Hand-over from my visit to a plumbing wholesaler that supplies house fitters in North America.

They need an angle stop valve: the small hand valve behind a basin or toilet that shuts off that one fixture. The inlet comes off the pipe in the wall, and the outlet stands at 90 degrees to it. They would take 500,000 a year.

**Connections, all fixed**
- Inlet: soldered onto 1/2 in copper pipe, 15.88 mm outside. Cup 15.93 to 16.03 mm in bore and 12.7 mm deep (ASME B16.18).
- Outlet: 3/8 in compression, 9/16-24 UNEF thread, for supply tube of 9.53 mm.

**Room and mass**
- Fully open, no more than 70 mm long along the inlet pipe's axis.
- Supply tube aside, nothing may reach more than 30 mm from that axis, with the handle in any position.
- No more than 150 g, since it hangs on the copper stub.

**Duty**
- Drinking water, 4 to 71 °C, up to 8.6 bar. The metal must stand 17 bar without yielding.
- No more than 0.25% lead in wetted metal (NSF/ANSI 372).
- Fully open, the waterway is nowhere smaller in area than a 6 mm round bore.
- Two to four turns from open to shut. Fewer bangs the pipes; more annoys people. It must stay where it is left, often for years.
- It must shut tight with no more than 1.5 N m from a wet hand, and stand that torque in both directions.

**What the fitters told me**
- They solder with a torch, so anything that heat would spoil must come out first and go back with ordinary tools.
- In service, nobody should be able to wind the insides out by the handle.
- A drip at the handle must be curable with a spanner, with the valve in place and the water on.

## Design

## What a forgotten valve must do

The valve stands open for years, then has to shut at the first try. Three loads follow from the brief: 8.6 bar in service, 17 bar as proof, and 1.5 N m on the handle either way. The waterway needs 28.3 mm², the area of a 6 mm bore. Soldering heat means that every rubber part must leave through the handle end.

## A rising stem on the inlet's axis

A ball valve shuts in a quarter turn, and the brief asks for at least two turns. So a screw pushes a rubber washer onto a seat, in line with the inlet, and the outlet leaves sideways from the chamber between them.

The stem could stay in place and drive a sliding washer carrier. That would save the 4.8 mm by which the handle rises, but the carrier would need a guide to stop it turning. With a rising stem the valve is 57.3 mm long shut and 62.1 mm open, inside the 70 mm, so the simpler stem wins.

The port is 7 mm, or 38.5 mm². A lift of a quarter of its diameter, 1.75 mm, would open the port but leave the washer across the 7 mm outlet hole. At 4.76 mm the washer's full diameter has drawn back past the middle of the hole, leaving about 22 mm² directly open. The 1.15 mm gap between the washer's edge and the wall adds about 8 mm² from the front, and some more comes round the sides.

A 5/8-16 thread gives this lift in three turns. A 28-pitch thread would need more than five. The 5/8-16 thread's lead angle is about 2 degrees, well below the friction angle of 8 degrees or so at a friction of 0.15, so the stem stays where it is left. At every setting 5.4 mm of full thread is engaged, or 3.4 turns.

## A seat that spares the rubber

The washer is EPDM, 12 mm across and 3 mm thick. A flat seat would leave only friction to stop it spreading. The seat is therefore a shallow cone, 20 degrees from flat, rounded into the port with a 1 mm radius, and the washer is bevelled to match. Shut, it is squeezed by 0.4 mm, which is 13% of its thickness.

At 1.5 N m, with friction of 0.15 in the thread and 0.3 at the rubber, the thrust is about 1500 / (1.5 + 1.5) = 500 N. Over some 60 mm² of cone that is about 8 MPa. The rising resistance of the rubber is the closing stop.

## Sealing a stem that turns and slides

An O-ring would seal the stem, but a worn one cannot be tightened. A moulded EPDM packing under a screwed nut can. The nut's inner cone presses the packing onto the neck's rim and inward onto the 10 mm shank. A third of a turn more advances the nut by 0.3 mm, and a groove in the packing gives the rubber somewhere to go.

A brass washer, 1.5 mm thick, lies in the neck's rim under the packing. It keeps the rubber out of the stem's thread. It is also the opening stop: the stem's thread is wider than the shank and meets the washer after three turns. The stem comes out only when the packing nut is off.

## Lead-free brass, cut from a profile

Body, stem, backing washer and ferrule touch the water and are C260 brass, with 0.07% lead at most. The body can be C27450 instead, which cuts more freely and has 0.25% at most. Both nuts lie outside the seals and can be free-cutting C360.

A hot forging would waste less metal in the body, but the usual forging brass has about 2% lead. A forging also needs draft and trimming, and still has to be turned at three ends. A drawn profile brings the eight-sided barrel, 20.6 mm across flats, and the rib under the outlet ready made. Neck, chamber and seat are turned from the bar's end, then cup and outlet. The body is chromed with its cup masked so that solder wets it.

The profile's flanks leave two flats at the outlet's root, 11.4 mm apart. With the 9.7 mm tube socket inside, 0.85 mm of wall remains there. At 17 bar the hoop stress is 1.7 × 4.85 / 0.85 = 10 MPa, far below the brass's yield.

The stem is cold formed from wire with its square, then turned, threaded, tapped and nickel plated. The square is 7 mm across flats. Taken as a 7 mm round with the 4.17 mm screw hole through it, it sees 25 MPa at 1.5 N m.

## The tube joint

A loose brass ferrule sits between two 30 degree cones, one in the outlet and one in the nut. Its own cones are about 15 degrees, so its thin ends meet the seats first and are driven onto the tube. It is turned from brass tube.

The nut is turned from 5/8 in hexagon bar, which leaves 0.8 mm over the thread at the flats. Finger tight, its top is 25.4 mm from the main axis.

## A handle for wet fingers

A 30 mm round knob would need 50 N at each side for 1.5 N m. An oval 53 mm long needs 28 N at each end and still turns inside the 30 mm reach.

It is die-cast zinc, chromed, with a finely ribbed rim. It is hollow because filling it would add about 35 g and take the valve over 150 g. A central hub carries the square socket.

## Bought part and assembly

Only the handle screw is bought: 8-32 × 3/8 in, truss head, with a locking patch.

The seat washer is pushed over the stem's button, and the greased stem is screwed into the body. Backing washer, packing and packing nut follow, then handle and screw. Ferrule and compression nut go on finger tight. The fitter reverses the first part of this before soldering, with a screwdriver and a spanner.

## Check against the brief

- **Volume, 500,000 a year:** the processes suit it: bar turning, heading, moulding, stamping and die casting. Cycle times and machines are still to be worked out.
- **Inlet:** met. Cup 15.98 mm in bore, 12.7 mm deep.
- **Outlet:** met. 9/16-24, 9.7 mm socket for the 9.53 mm tube, square to the inlet.
- **Length, 70 mm:** met, 62.1 mm fully open.
- **Reach, 30 mm:** met, 26.5 mm at the handle's ends.
- **Mass, 150 g:** estimated at 130 g, to be weighed.
- **17 bar:** met by the body, with 10 MPa at the outlet's flats and 1.7 × 8.6 / 1.1 = 13 MPa round the backing washer's recess. The packing nut's thread sees 1.7 × 305 / 95 = 5 MPa. Soft C260 yields at 75 MPa or so.
- **Tightness at 8.6 bar, 4 to 71 °C:** to be tested.
- **Lead:** met, 0.25% at most in wetted brass.
- **Waterway:** met, about 30 mm² at the outlet hole against 28.3, even without what comes round the washer's sides.
- **Two to four turns:** met, three. **Staying put:** met by the lead angle.
- **Shutting within 1.5 N m:** estimated at about 1 N m, but the packing's drag is not worked out; to be tested.
- **Standing 1.5 N m:** met at the stem's square, with 25 MPa in shear against some 40 for soft C260. The rubber behind both stops is to be tested.
- **Soldering:** met, all rubber comes out.
- **Stem captive:** met while the packing nut is on. Opening turns the way that loosens that nut; whether a hard hand can drag it round is to be tested.
- **Curing a drip:** the nut can be reached and has 1.1 mm of thread to spare. The effect is to be tested.

Some weak spots stay open. Both stops are backed by rubber: a hard hand squeezes the seat washer further, or pushes the backing washer into the packing. If the test at 1.5 N m harms either rubber, that stop must become metal. C260 is not inhibited against dezincification, so aggressive water will attack it sooner. The wholesaler must say whether the valve will meet such water; if so, the wetted brass must be a resistant one, such as C69300. C260 also cuts less freely than leaded brass. The compression nut holds by only about three turns when finger tight, and gains another or so as it is tightened.

design.py (build123d, millimetres) builds the pieces and their assembly, and ends with product, the parts list, where each made piece names the folder of its shop programs. Its other words: bodies: what moves as one, the first standing still; joins: how the copies of a body hold; joints: a tree, each at 0 in the pose drawn; after: joints that move first; holds_by: the pair that keeps a setting, or hand, or load; stops: copies that meet at the end of a range; order: each copy with the way it comes from, and how far; show: about six seconds of the product at work; stands: false if it is held, hung or bolted down; mounted: what a wall, door or bench holds; comes_out: pulls right out; yearly: how many are made in a year; spec: the ratings, loads, sizes and flows of such a product.

FILE: design.py
from math import pi, radians, tan

from build123d import *


# Threads: major diameter and pitch. The three large ones engage three to four turns, far less than a diameter
INCH = 25.4
OUTLET_D, OUTLET_P = 14.29, INCH / 24  # 9/16-24 UNEF, the thread of 3/8 in compression fittings
NECK_D, NECK_P = 20.64, INCH / 28  # 13/16-28 UN
LIFT_D, LIFT_P = 15.88, INCH / 16  # 5/8-16 UN
SCREW_D, SCREW_P = 4.17, INCH / 32  # 8-32 UNC
CREST_UNDER, FLANK_UNDER, NUT_OVER = 0.06, 0.1, 0.04  # cut so far off size, they are classes 2A and 2B when plated (ASME B1.1)
TURNS = 3  # from shut to open
EDGE = 0.3  # broken edges

# Body, of drawn profile: x runs from the outlet's axis toward the inlet
BARREL_AF, BARREL_X, BARREL_CHAMFER, BARREL_OVER = 20.6, -9.7, 0.6, 24.4  # OVER: a diameter that clears the rib
RIB_W, RIB_TOP, FLAT_TOP = 11.4, 10.6, 13.4
FLAT_SLOPE = 10  # where the flats run out into the outlet's thread
INLET_D, INLET_X, COVE_X, COVE_R = 19.5, 21.3, 12.6, 4
CUP_D, CUP_DEPTH = 15.98, 12.7  # solder cup for 1/2 in copper pipe, 15.93 to 16.03 (ASME B16.18)
RELIEF_X, RELIEF_D = -12, 19.4
NECK_X, CHAMBER_D, LIFT_END = -16.2, 14.3, -1.5
PORT_D, SEAT_X = 7, 3.6
SEAT_CONE, SEAT_R = 20, 1
OUTLET_TOP, OUTLET_CHAMFER, OUTLET_RUNOUT = 19, 0.8, 12.2
TUBE_BORE, TUBE_DEPTH = 9.7, 7.9  # socket for 3/8 in (9.53) supply tube (SAE J512)
OUTLET_HOLE, MOUTH_D, CONE = 7, 11.8, 30

# Rubbers, drawn at their free size, and the backing washer
WASHER_D, WASHER_HOLE, WASHER_T, WASHER_SQUEEZE = 12, 3.6, 3, 0.4  # 80 Shore A, stretched on its post
PACKING_D, PACKING_HOLE, PACKING_SQUEEZE = 18.8, 8.9, 0.45  # stretched on the shank, it still clears the nut's thread
PACKING_GROOVE_D, PACKING_GROOVE_R, PACKING_GROOVE_DEPTH = 13.6, 1.1, 2.2  # room to bulge, also when retightened
PACKING_LIP = 0.8  # the inner lip stands back, so that the water reaches the groove and presses it on the shank
BACKING_D, BACKING_HOLE, BACKING_T, RECESS_D = 17, 10.3, 1.5, 17.2

# Packing nut, of 15/16 in hexagon
GLAND_X, GLAND_L, GLAND_AF, GLAND_CORNERS, GLAND_TURN = -11.7, 9.4, 23.8, 26.2, 20
COLLAR_D, COLLAR_H, HEX_FROM, HEX_TO, CROWN_D, STEP_D, STEP_H = 23, 0.7, 1.8, 6.1, 17, 16.2, 0.8
GLAND_THREAD, GLAND_BORE, GLAND_DEPTH = 5.6, 19.7, 6.4  # thread to spare for retightening
POCKET_D, POCKET_DEPTH, GLAND_HOLE = 13.8, 8, 10.2

# Handle: lip, rim and shoulder as (height, inset from the oval)
HANDLE_X, HANDLE_L, HANDLE_H = -24.4, 53, 9
HANDLE_W = 30
LIP = [(0, 0), (0.9, 0.05), (1.3, 0.3), (1.5, 0.85)]
RIM = [LIP[-1], (6.1, 1)]
SHOULDER = [RIM[-1], (6.7, 1.25), (7, 1.9)]
RIBS, RIB_INSET, RIB_R, RIB_END_R, RIB_END = 136, 0.95, 0.4, 0.25, 5.7
SKIRT = [(0, 1.9), (5.1, 2.2)]
SKIRT_ROUND = [SKIRT[-1], (5.6, 2.45), (5.85, 3)]
HUB_D, HUB_Z, HUB_FILLET, SOCKET_R, SCREW_HOLE = 12.2, 2, 1, 1, 4.5
SOCKET_Z = 7.2  # the socket's floor and the dome's underside, which thickens toward the hub

SHANK_D = 10
POST_D, BUTTON_D, BUTTON_H = 4, 5.5, 1.4
LIFT_L, TAP_DRILL, TAP_DEPTH, DRILL_DEPTH = 7, 3.4, 9.2, 10.6
SQUARE_AF, SQUARE_L, SQUARE_PLAY = 7, 5.5, 0.08
SQUARE_CORNERS, RAMP_L = 8.6, 1.5  # the packing clears the corners and rides up a ramp onto the shank
STEM_X = HANDLE_X - SOCKET_Z
STEM_STOP = NECK_X + BACKING_T + TURNS * LIFT_P - STEM_X
SEAT_SLOPE = tan(radians(SEAT_CONE))
PORT_X = SEAT_X + SEAT_SLOPE * (CHAMBER_D - PORT_D) / 2
STEM_COLLAR = PORT_X + WASHER_SQUEEZE - WASHER_T - STEM_X
STEM_BUTTON = STEM_COLLAR + WASHER_T

# Handle screw: No. 8 truss head (ASME B18.6.3)
HEAD_D, HEAD_H, HEAD_RIM = 9.7, 2.6, 0.7
SCREW_L, CROSS_L, CROSS_FLOOR, CROSS_W, CROSS_DEPTH = 9.5, 4.4, 1.4, 0.8, 2.4

# Ferrule and compression nut (5/8 in hexagon), for 3/8 in tube
FERRULE_D, FERRULE_END, FERRULE_L, FERRULE_LAND = 11.7, 10.2, 6.3, 0.7
NUT_AF, NUT_CORNERS, NUT_H, NUT_CHAMFER, NUT_FACE, NUT_CROWN = 15.88, 17.6, 10.5, 1.1, 15.4, 14.4
NUT_THREAD, NUT_BORE, NUT_DEPTH = 6.6, 13.2, 7.6  # thread for two turns past finger tight
NUT_TURNS, FERRULE_LIFT = 19, 6


def cone_depth(narrow):
    """How far inside the mouth of a compression cone this diameter lies."""
    return (MOUTH_D - narrow) / 2 / tan(radians(CONE))


AXIS_Z = HANDLE_L / 2
FERRULE_Z = OUTLET_TOP - cone_depth(FERRULE_END)
NUT_Z = FERRULE_Z + FERRULE_L - cone_depth(FERRULE_END) - NUT_DEPTH
TUBE_STOP = OUTLET_TOP - TUBE_DEPTH
OUTLET_CREST, NECK_CREST, LIFT_CREST = (d - CREST_UNDER for d in (OUTLET_D, NECK_D, LIFT_D))
NECK_LEAD, LIFT_LEAD = (NECK_CREST - RELIEF_D) / 2, (LIFT_D - CHAMBER_D) / 2
FERRULE_CONE = (FERRULE_L - FERRULE_LAND) / 2

# Turned outlines, as (place along the axis, diameter); GLAND and POCKET are the packing nut's outside and inside
INLET = [(INLET_X, INLET_D - 2 * EDGE), (INLET_X - EDGE, INLET_D), (COVE_X, INLET_D),
         (COVE_X - (BARREL_OVER - INLET_D) / 2, BARREL_OVER)]
CUP = [(INLET_X, CUP_D + 2 * EDGE), (INLET_X - EDGE, CUP_D), (INLET_X - CUP_DEPTH, CUP_D), (INLET_X - CUP_DEPTH, PORT_D)]
NECK = [(NECK_X, RELIEF_D), (NECK_X + NECK_LEAD, NECK_CREST), (RELIEF_X - NECK_LEAD, NECK_CREST),
        (RELIEF_X, RELIEF_D), (BARREL_X, RELIEF_D)]
BARREL_END = [(BARREL_X, BARREL_AF - EDGE), (BARREL_X + BARREL_CHAMFER, BARREL_OVER)]
CHAMBER = [(NECK_X, RECESS_D), (NECK_X + BACKING_T, RECESS_D), (NECK_X + BACKING_T, LIFT_D), (LIFT_END, LIFT_D),
           (LIFT_END, CHAMBER_D), (SEAT_X, CHAMBER_D), (PORT_X, PORT_D)]
OUTLET = [(OUTLET_TOP, OUTLET_D - 2 * OUTLET_CHAMFER), (OUTLET_TOP - OUTLET_CHAMFER, OUTLET_CREST), (RIB_TOP, OUTLET_CREST)]
TUBE_SOCKET = [(OUTLET_TOP, MOUTH_D), (OUTLET_TOP - cone_depth(TUBE_BORE), TUBE_BORE),
               (TUBE_STOP, TUBE_BORE), (TUBE_STOP, OUTLET_HOLE)]
SHANK = [(0, SQUARE_CORNERS - 2 * EDGE), (EDGE, SQUARE_CORNERS), (SQUARE_L, SQUARE_CORNERS),
         (SQUARE_L + RAMP_L, SHANK_D), (STEM_STOP, SHANK_D)]
LIFT = [(STEM_STOP, CHAMBER_D), (STEM_STOP + LIFT_LEAD, LIFT_CREST), (STEM_STOP + LIFT_L - LIFT_LEAD, LIFT_CREST),
        (STEM_STOP + LIFT_L + (CHAMBER_D - WASHER_D) / 2, WASHER_D), (STEM_COLLAR, WASHER_D)]
BUTTON = [(STEM_COLLAR, POST_D), (STEM_BUTTON, POST_D), (STEM_BUTTON, BUTTON_D),
          (STEM_BUTTON + EDGE, BUTTON_D), (STEM_BUTTON + BUTTON_H, POST_D - 2 * EDGE)]
GLAND = [(0, COLLAR_D - 2 * EDGE), (EDGE, COLLAR_D), (COLLAR_H, COLLAR_D), (HEX_FROM, GLAND_CORNERS), (HEX_TO, GLAND_CORNERS),
         (GLAND_L - STEP_H, CROWN_D), (GLAND_L - STEP_H, STEP_D), (GLAND_L - EDGE, STEP_D), (GLAND_L, STEP_D - 2 * EDGE)]
POCKET = [(GLAND_DEPTH, GLAND_BORE), (POCKET_DEPTH, POCKET_D), (POCKET_DEPTH, GLAND_HOLE), (GLAND_L, GLAND_HOLE)]
FERRULE = [(0, FERRULE_END), (FERRULE_CONE, FERRULE_D), (FERRULE_L - FERRULE_CONE, FERRULE_D), (FERRULE_L, FERRULE_END)]
NUT = [(0, NUT_FACE), (NUT_CHAMFER, NUT_CORNERS), (NUT_H - NUT_CHAMFER, NUT_CORNERS), (NUT_H, NUT_CROWN)]
NUT_CONE = [(NUT_DEPTH, NUT_BORE), (NUT_DEPTH, MOUTH_D), (NUT_DEPTH + cone_depth(TUBE_BORE), TUBE_BORE), (NUT_H, TUBE_BORE)]


def turned(outline, axis=Axis.Z, mode=Mode.ADD, blend=None):
    """Revolves an outline about X or Z; blend is (corner, radius)."""
    flat = (lambda a, d: (a, d / 2)) if axis == Axis.X else (lambda a, d: (d / 2, a))
    points = dict.fromkeys([(outline[0][0], 0), *outline, (outline[-1][0], 0)])
    with BuildSketch() as section:
        Polygon(*[flat(*p) for p in points], align=None)
        if blend:
            fillet(section.vertices().sort_by_distance(flat(*blend[0]))[0], blend[1])
    revolve(Plane.XZ * section.sketch, axis, mode=mode)


def barrel_section(top=RIB_TOP):
    """One side of the octagon with the rib on top, as (y, z) from the underside up."""
    a = BARREL_AF / 2
    s = a * tan(pi / 8)
    return [(s, -a), (a, -s), (a, s), (RIB_W / 2, a + s - RIB_W / 2), (RIB_W / 2, top)]


def flat_runout(y):
    """A point (y, z) of the slope above the outlet's flats."""
    return y, FLAT_TOP + (y - RIB_W / 2) * tan(radians(FLAT_SLOPE))


def outlet_flats():
    """What the rib's flanks take off the root of the outlet."""
    with BuildPart() as flats:
        with BuildSketch(Plane.YZ):
            Polygon((RIB_W / 2, RIB_TOP), (RIB_W, RIB_TOP), flat_runout(RIB_W), (RIB_W / 2, FLAT_TOP), align=None)
            mirror(about=Plane.YZ)
        extrude(amount=OUTLET_D, both=True)
    return flats.part


def make_body():
    with BuildPart() as body:
        # Barrel with its cove and inlet, neck and outlet
        with BuildSketch(Plane.YZ.offset(BARREL_X)):
            Polygon((0, -BARREL_AF / 2), *barrel_section(), (0, RIB_TOP), align=None)
            mirror(about=Plane.YZ)
        extrude(amount=INLET_X - BARREL_X)
        turned(BARREL_END + INLET[::-1], Axis.X, Mode.INTERSECT, blend=((COVE_X, INLET_D), COVE_R))
        turned(NECK, Axis.X)
        turned(OUTLET)
        add(outlet_flats(), mode=Mode.SUBTRACT)
        # Waterway: chamber, seat, port, cup and outlet
        turned(CHAMBER + CUP[::-1], Axis.X, Mode.SUBTRACT, blend=(CHAMBER[-1], SEAT_R))
        turned([*TUBE_SOCKET, (0, OUTLET_HOLE)], mode=Mode.SUBTRACT)
    return body.part


def make_stem():
    with BuildPart() as stem:
        turned(SHANK + LIFT + BUTTON)
        # Square, and the tapped hole for the handle screw
        with BuildSketch():
            Circle(SHANK_D / 2)
            Rectangle(SQUARE_AF, SQUARE_AF, mode=Mode.SUBTRACT)
        extrude(amount=SQUARE_L, mode=Mode.SUBTRACT)
        turned([(0, SCREW_D), (TAP_DEPTH, SCREW_D), (TAP_DEPTH, TAP_DRILL), (DRILL_DEPTH, TAP_DRILL),
                (DRILL_DEPTH + 0.3 * TAP_DRILL, 0)], mode=Mode.SUBTRACT)
    return stem.part


def make_seat_washer():
    with BuildPart() as washer:
        turned([(0, WASHER_D), (WASHER_T - SEAT_SLOPE * (WASHER_D - PORT_D) / 2, WASHER_D), (WASHER_T, PORT_D)])  # bevelled like the seat
        Hole(WASHER_HOLE / 2)
    return washer.part


def make_backing_washer():
    with BuildPart() as washer:
        with BuildSketch():
            Circle(BACKING_D / 2)
            Circle(BACKING_HOLE / 2, mode=Mode.SUBTRACT)
        extrude(amount=BACKING_T)
    return washer.part


def make_packing():
    rim = GLAND_X - NECK_X - PACKING_SQUEEZE  # its free face, measured into the nut
    slope = (POCKET_DEPTH - GLAND_DEPTH) / (GLAND_BORE - POCKET_D)  # its back follows the nut's cone
    with BuildPart() as packing:
        turned([(0, PACKING_D), (POCKET_DEPTH - rim - slope * (PACKING_D - POCKET_D), PACKING_D), (POCKET_DEPTH - rim, POCKET_D)])
        Hole(PACKING_HOLE / 2)
        # Inner lip with its lead-in, and the groove behind it
        turned([(0, PACKING_GROOVE_D), (PACKING_LIP, PACKING_GROOVE_D), (PACKING_LIP, PACKING_HOLE + 2 * EDGE),
                (PACKING_LIP + 2 * EDGE, PACKING_HOLE)], mode=Mode.SUBTRACT)
        with BuildSketch(Plane.XZ), Locations((PACKING_GROOVE_D / 2, 0)):
            SlotOverall(2 * PACKING_GROOVE_DEPTH, 2 * PACKING_GROOVE_R, rotation=90)
        revolve(axis=Axis.Z, mode=Mode.SUBTRACT)
    return packing.part


def make_packing_nut():
    with BuildPart() as nut:
        with BuildSketch():
            RegularPolygon(GLAND_AF / 2, 6, major_radius=False)
        extrude(amount=GLAND_L)
        turned(GLAND, mode=Mode.INTERSECT)
        turned([(0, NECK_D), (GLAND_THREAD, NECK_D), (GLAND_THREAD, GLAND_BORE), *POCKET], mode=Mode.SUBTRACT)
    return nut.part


def oval(z, inset, size=1):
    """The handle's outline at a height."""
    with BuildSketch(Plane.XY.offset(z)) as outline:
        Ellipse((HANDLE_L / 2 - inset) * size, (HANDLE_W / 2 - inset) * size)
    return outline.sketch


def dome(low, inset, top):
    """Ovals of a dome, from its edge up to the flat under the screw."""
    sizes = (1, 0.8, 0.6, 0.4, 0.2)
    return [oval(low + (top - low) * (1 - s ** 2) / (1 - sizes[-1] ** 2), inset, s) for s in sizes]


def make_handle():
    with BuildPart() as rib:
        Cone(RIB_R, RIB_END_R, RIB_END - LIP[1][0], align=(Align.CENTER, Align.CENTER, Align.MIN))
    with BuildPart() as handle:
        for rows in (LIP, RIM, SHOULDER):
            loft([oval(*row) for row in rows])
        loft(dome(*SHOULDER[-1], HANDLE_H))
        # Grip ribs, evenly spaced round the rim
        path = oval(LIP[1][0], RIB_INSET).edge()
        with Locations(*[path @ ((k + 0.5) / RIBS) for k in range(RIBS)]):
            add(rib.part)
        # Hollow underside and hub, with draft
        for rows in (SKIRT, SKIRT_ROUND):
            loft([oval(*row) for row in rows], mode=Mode.SUBTRACT)
        loft(dome(*SKIRT_ROUND[-1], SOCKET_Z), mode=Mode.SUBTRACT)
        root = (SOCKET_Z - HUB_FILLET, HUB_D + 2 * EDGE)
        turned([(HUB_Z, HUB_D), root, (SOCKET_Z, HUB_D + 4 * HUB_FILLET)], blend=(root, HUB_FILLET))
        # Socket for the stem's square, which carries the torque; it opens toward its mouth
        for z, play in ((SOCKET_Z, SQUARE_PLAY), (HUB_Z, 2 * SQUARE_PLAY)):
            with BuildSketch(Plane.XY.offset(z)):
                RectangleRounded(SQUARE_AF + 2 * play, SQUARE_AF + 2 * play, SOCKET_R)
        loft(ruled=True, mode=Mode.SUBTRACT)
        Hole(SCREW_HOLE / 2)
    return handle.part


def make_handle_screw():
    with BuildPart() as screw:
        with BuildSketch(Plane.XZ):
            with BuildLine():
                Polyline((0, HEAD_H), (0, -SCREW_L), (SCREW_D / 2, -SCREW_L), (SCREW_D / 2, 0), (HEAD_D / 2, 0), (HEAD_D / 2, HEAD_RIM))
                TangentArc((0, HEAD_H), (HEAD_D / 2, HEAD_RIM), tangent=(1, 0))
            make_face()
        revolve(axis=Axis.Z)
        for plane in (Plane.XZ, Plane.YZ):  # cross recess
            with BuildSketch(plane.shift_origin((0, 0, HEAD_H))):
                Polygon((-CROSS_L / 2, 0), (-CROSS_FLOOR / 2, -CROSS_DEPTH), (CROSS_FLOOR / 2, -CROSS_DEPTH), (CROSS_L / 2, 0), align=None)
            extrude(amount=CROSS_W / 2, both=True, mode=Mode.SUBTRACT)
    return screw.part


def make_ferrule():
    with BuildPart() as ferrule:
        turned(FERRULE)
        Hole(TUBE_BORE / 2)
    return ferrule.part


def make_compression_nut():
    with BuildPart() as nut:
        with BuildSketch():
            RegularPolygon(NUT_AF / 2, 6, major_radius=False)
        extrude(amount=NUT_H)
        turned(NUT, mode=Mode.INTERSECT)
        turned([(0, OUTLET_D), (NUT_THREAD, OUTLET_D), (NUT_THREAD, NUT_BORE), *NUT_CONE], mode=Mode.SUBTRACT)
    return nut.part


def on_axis(x, way, turn=0):
    """A place on the main axis, with the piece's z along +x or -x."""
    return Pos(x, 0, AXIS_Z) * Rot(turn, 0, 0) * Rot(0, 90 * way, 0)


if __name__ == "__main__":
    assembly = Compound(children=[
        Pos(0, 0, AXIS_Z) * make_body(),  # Body-1
        on_axis(STEM_X, 1) * make_stem(),  # Stem-1
        on_axis(STEM_X + STEM_COLLAR, 1) * make_seat_washer(),  # Seat washer-1
        on_axis(NECK_X, 1) * make_backing_washer(),  # Backing washer-1
        on_axis(NECK_X + PACKING_SQUEEZE, -1) * make_packing(),  # Packing-1
        on_axis(GLAND_X, -1, GLAND_TURN) * make_packing_nut(),  # Packing nut-1
        on_axis(HANDLE_X, -1) * make_handle(),  # Handle-1
        on_axis(HANDLE_X - HANDLE_H, -1) * make_handle_screw(),  # Handle screw-1
        Pos(0, 0, AXIS_Z + FERRULE_Z) * make_ferrule(),  # Ferrule-1
        Pos(0, 0, AXIS_Z + NUT_Z) * make_compression_nut(),  # Compression nut-1
    ])


def thread(male, d, pitch, start, end, axis="z"):
    start, end = ([at * (k == axis) for k in "xyz"] for at in (start, end))
    return {"male": male, "d": d, "pitch": pitch, "from": start, "to": end}


OPEN, UNSCREWED, RETIGHTENED = 360 * TURNS, 360 * NUT_TURNS, 120
WETTED = "brass C260"
RATED_BAR = 8.6
product = {
    "name": "Angle stop valve, 1/2 in solder x 3/8 in compression",
    "yearly": 500000,
    "pieces": {
        "Body": {"folder": "body", "material": WETTED, "finish": "chrome", "threads": [
            thread(True, OUTLET_D, OUTLET_P, OUTLET_TOP, OUTLET_RUNOUT),
            thread(True, NECK_D, NECK_P, NECK_X, RELIEF_X, "x"),
            thread(False, LIFT_D, LIFT_P, NECK_X + BACKING_T, LIFT_END, "x")]},
        "Stem": {"folder": "stem", "material": WETTED, "finish": "nickel", "threads": [
            thread(True, LIFT_D, LIFT_P, STEM_STOP + LIFT_LEAD, STEM_STOP + LIFT_L - LIFT_LEAD),
            thread(False, SCREW_D, SCREW_P, 0, TAP_DEPTH)]},
        "Seat washer": {"folder": "seat_washer", "material": "rubber EPDM", "finish": "black rubber"},
        "Backing washer": {"folder": "backing_washer", "material": "brass C260", "finish": "brass"},
        "Packing": {"folder": "packing", "material": "rubber EPDM", "finish": "black rubber"},
        "Packing nut": {"folder": "packing_nut", "material": "brass C360", "finish": "chrome",
                        "threads": [thread(False, NECK_D, NECK_P, 0, GLAND_THREAD)]},
        "Handle": {"folder": "handle", "material": "zinc", "finish": "chrome"},
        "Handle screw": {"bought": "truss head machine screw 8-32 x 3/8 in, cross recess, nylon locking patch", "material": "steel",
                         "finish": "nickel", "grams": 1.9, "threads": [thread(True, SCREW_D, SCREW_P, 0, -SCREW_L)]},
        "Ferrule": {"folder": "ferrule", "material": "brass C260", "finish": "brass"},
        "Compression nut": {"folder": "compression_nut", "material": "brass C360", "finish": "chrome",
                            "threads": [thread(False, OUTLET_D, OUTLET_P, 0, NUT_THREAD)]},
    },
    "bodies": {"valve": ["Body-1"], "stem": ["Stem-1", "Seat washer-1", "Handle-1", "Handle screw-1"],
               "gland": ["Packing nut-1"], "nut": ["Compression nut-1"], "ferrule": ["Ferrule-1"]},
    "joins": [["Seat washer-1", "Stem-1", "snap"]],
    "joints": [
        # Shut is a rubber stop: a hard hand or a worn washer takes the stem up to half a turn further
        {"name": "handle", "type": "screw", "on": "valve", "moves": "stem", "at": [0, 0, AXIS_Z], "axis": [-1, 0, 0],
         "pitch": LIFT_P, "range": [0, OPEN], "holds_by": ["Packing-1", "Stem-1"]},
        # Tightened to cure a drip. With the handle off it also unscrews, and the stem comes out for soldering
        {"name": "packing nut", "type": "screw", "on": "valve", "moves": "gland", "at": [0, 0, AXIS_Z], "axis": [1, 0, 0],
         "pitch": NECK_P, "range": [0, RETIGHTENED], "holds_by": ["Packing-1", "Packing nut-1"]},
        # 0 is finger tight: on a tube, a spanner takes the nut a turn or so further and crushes the ferrule
        {"name": "nut", "type": "screw", "on": "valve", "moves": "nut", "at": [0, 0, AXIS_Z], "axis": [0, 0, 1],
         "pitch": OUTLET_P, "range": [0, UNSCREWED], "comes_out": True},
        {"name": "ferrule", "type": "slide", "on": "valve", "moves": "ferrule", "at": [0, 0, AXIS_Z], "axis": [0, 0, 1],
         "range": [0, FERRULE_LIFT], "comes_out": True, "after": {"nut": UNSCREWED}},
    ],

    "stops": [{"joint": "handle", "at": 0, "between": ["Seat washer-1", "Body-1"]},
              {"joint": "handle", "at": OPEN, "between": ["Stem-1", "Backing washer-1"]},
              {"joint": "nut", "at": 0, "between": ["Compression nut-1", "Ferrule-1"]},
              {"joint": "ferrule", "at": 0, "between": ["Ferrule-1", "Body-1"]}],
    "order": [
        {"put": ["Body-1"]},
        {"group": "spindle", "steps": [{"put": ["Stem-1"]}, {"put": ["Seat washer-1"], "from": [1, 0, 0], "travel": 8}]},
        {"put": ["@spindle"], "from": [-1, 0, 0], "travel": 25},  # thread and shank take silicone grease
        {"put": ["Backing washer-1"], "from": [-1, 0, 0], "travel": 20},
        {"put": ["Packing-1"], "from": [-1, 0, 0], "travel": 20},
        {"put": ["Packing nut-1"], "from": [-1, 0, 0], "travel": 24},
        {"put": ["Handle-1"], "from": [-1, 0, 0], "travel": 12},
        {"put": ["Handle screw-1"], "from": [-1, 0, 0], "travel": 14},
        {"put": ["Ferrule-1"], "from": [0, 0, 1], "travel": 10},
        {"put": ["Compression nut-1"], "from": [0, 0, 1], "travel": 12},
    ],
    "show": [{"move": {"handle": OPEN}, "seconds": 2}, {"move": {"handle": 0}, "seconds": 2},
             {"move": {"nut": UNSCREWED}, "seconds": 1.5}, {"move": {"ferrule": FERRULE_LIFT}, "seconds": 1}],
    "stands": False,
    "mounted": ["Body-1"],  # soldered on the supply pipe
    "spec": {
        "size": [INLET_X - HANDLE_X + HANDLE_H + HEAD_H, HANDLE_W, HANDLE_L],
        "mates": [["Body-1", "9/16-24"]],
        "loads": [{"in": "Body-1", "bar": RATED_BAR}, {"joint": "handle", "newton_metres": 1.5}],
        "flows": [{"of": "water", "bar": RATED_BAR, "in": [INLET_X - 2, 0, AXIS_Z], "out": [0, 0, AXIS_Z + OUTLET_TOP - 3],
                   "open": {"handle": OPEN}, "shut": {"handle": 0}, "bore": 6}],
    },
}
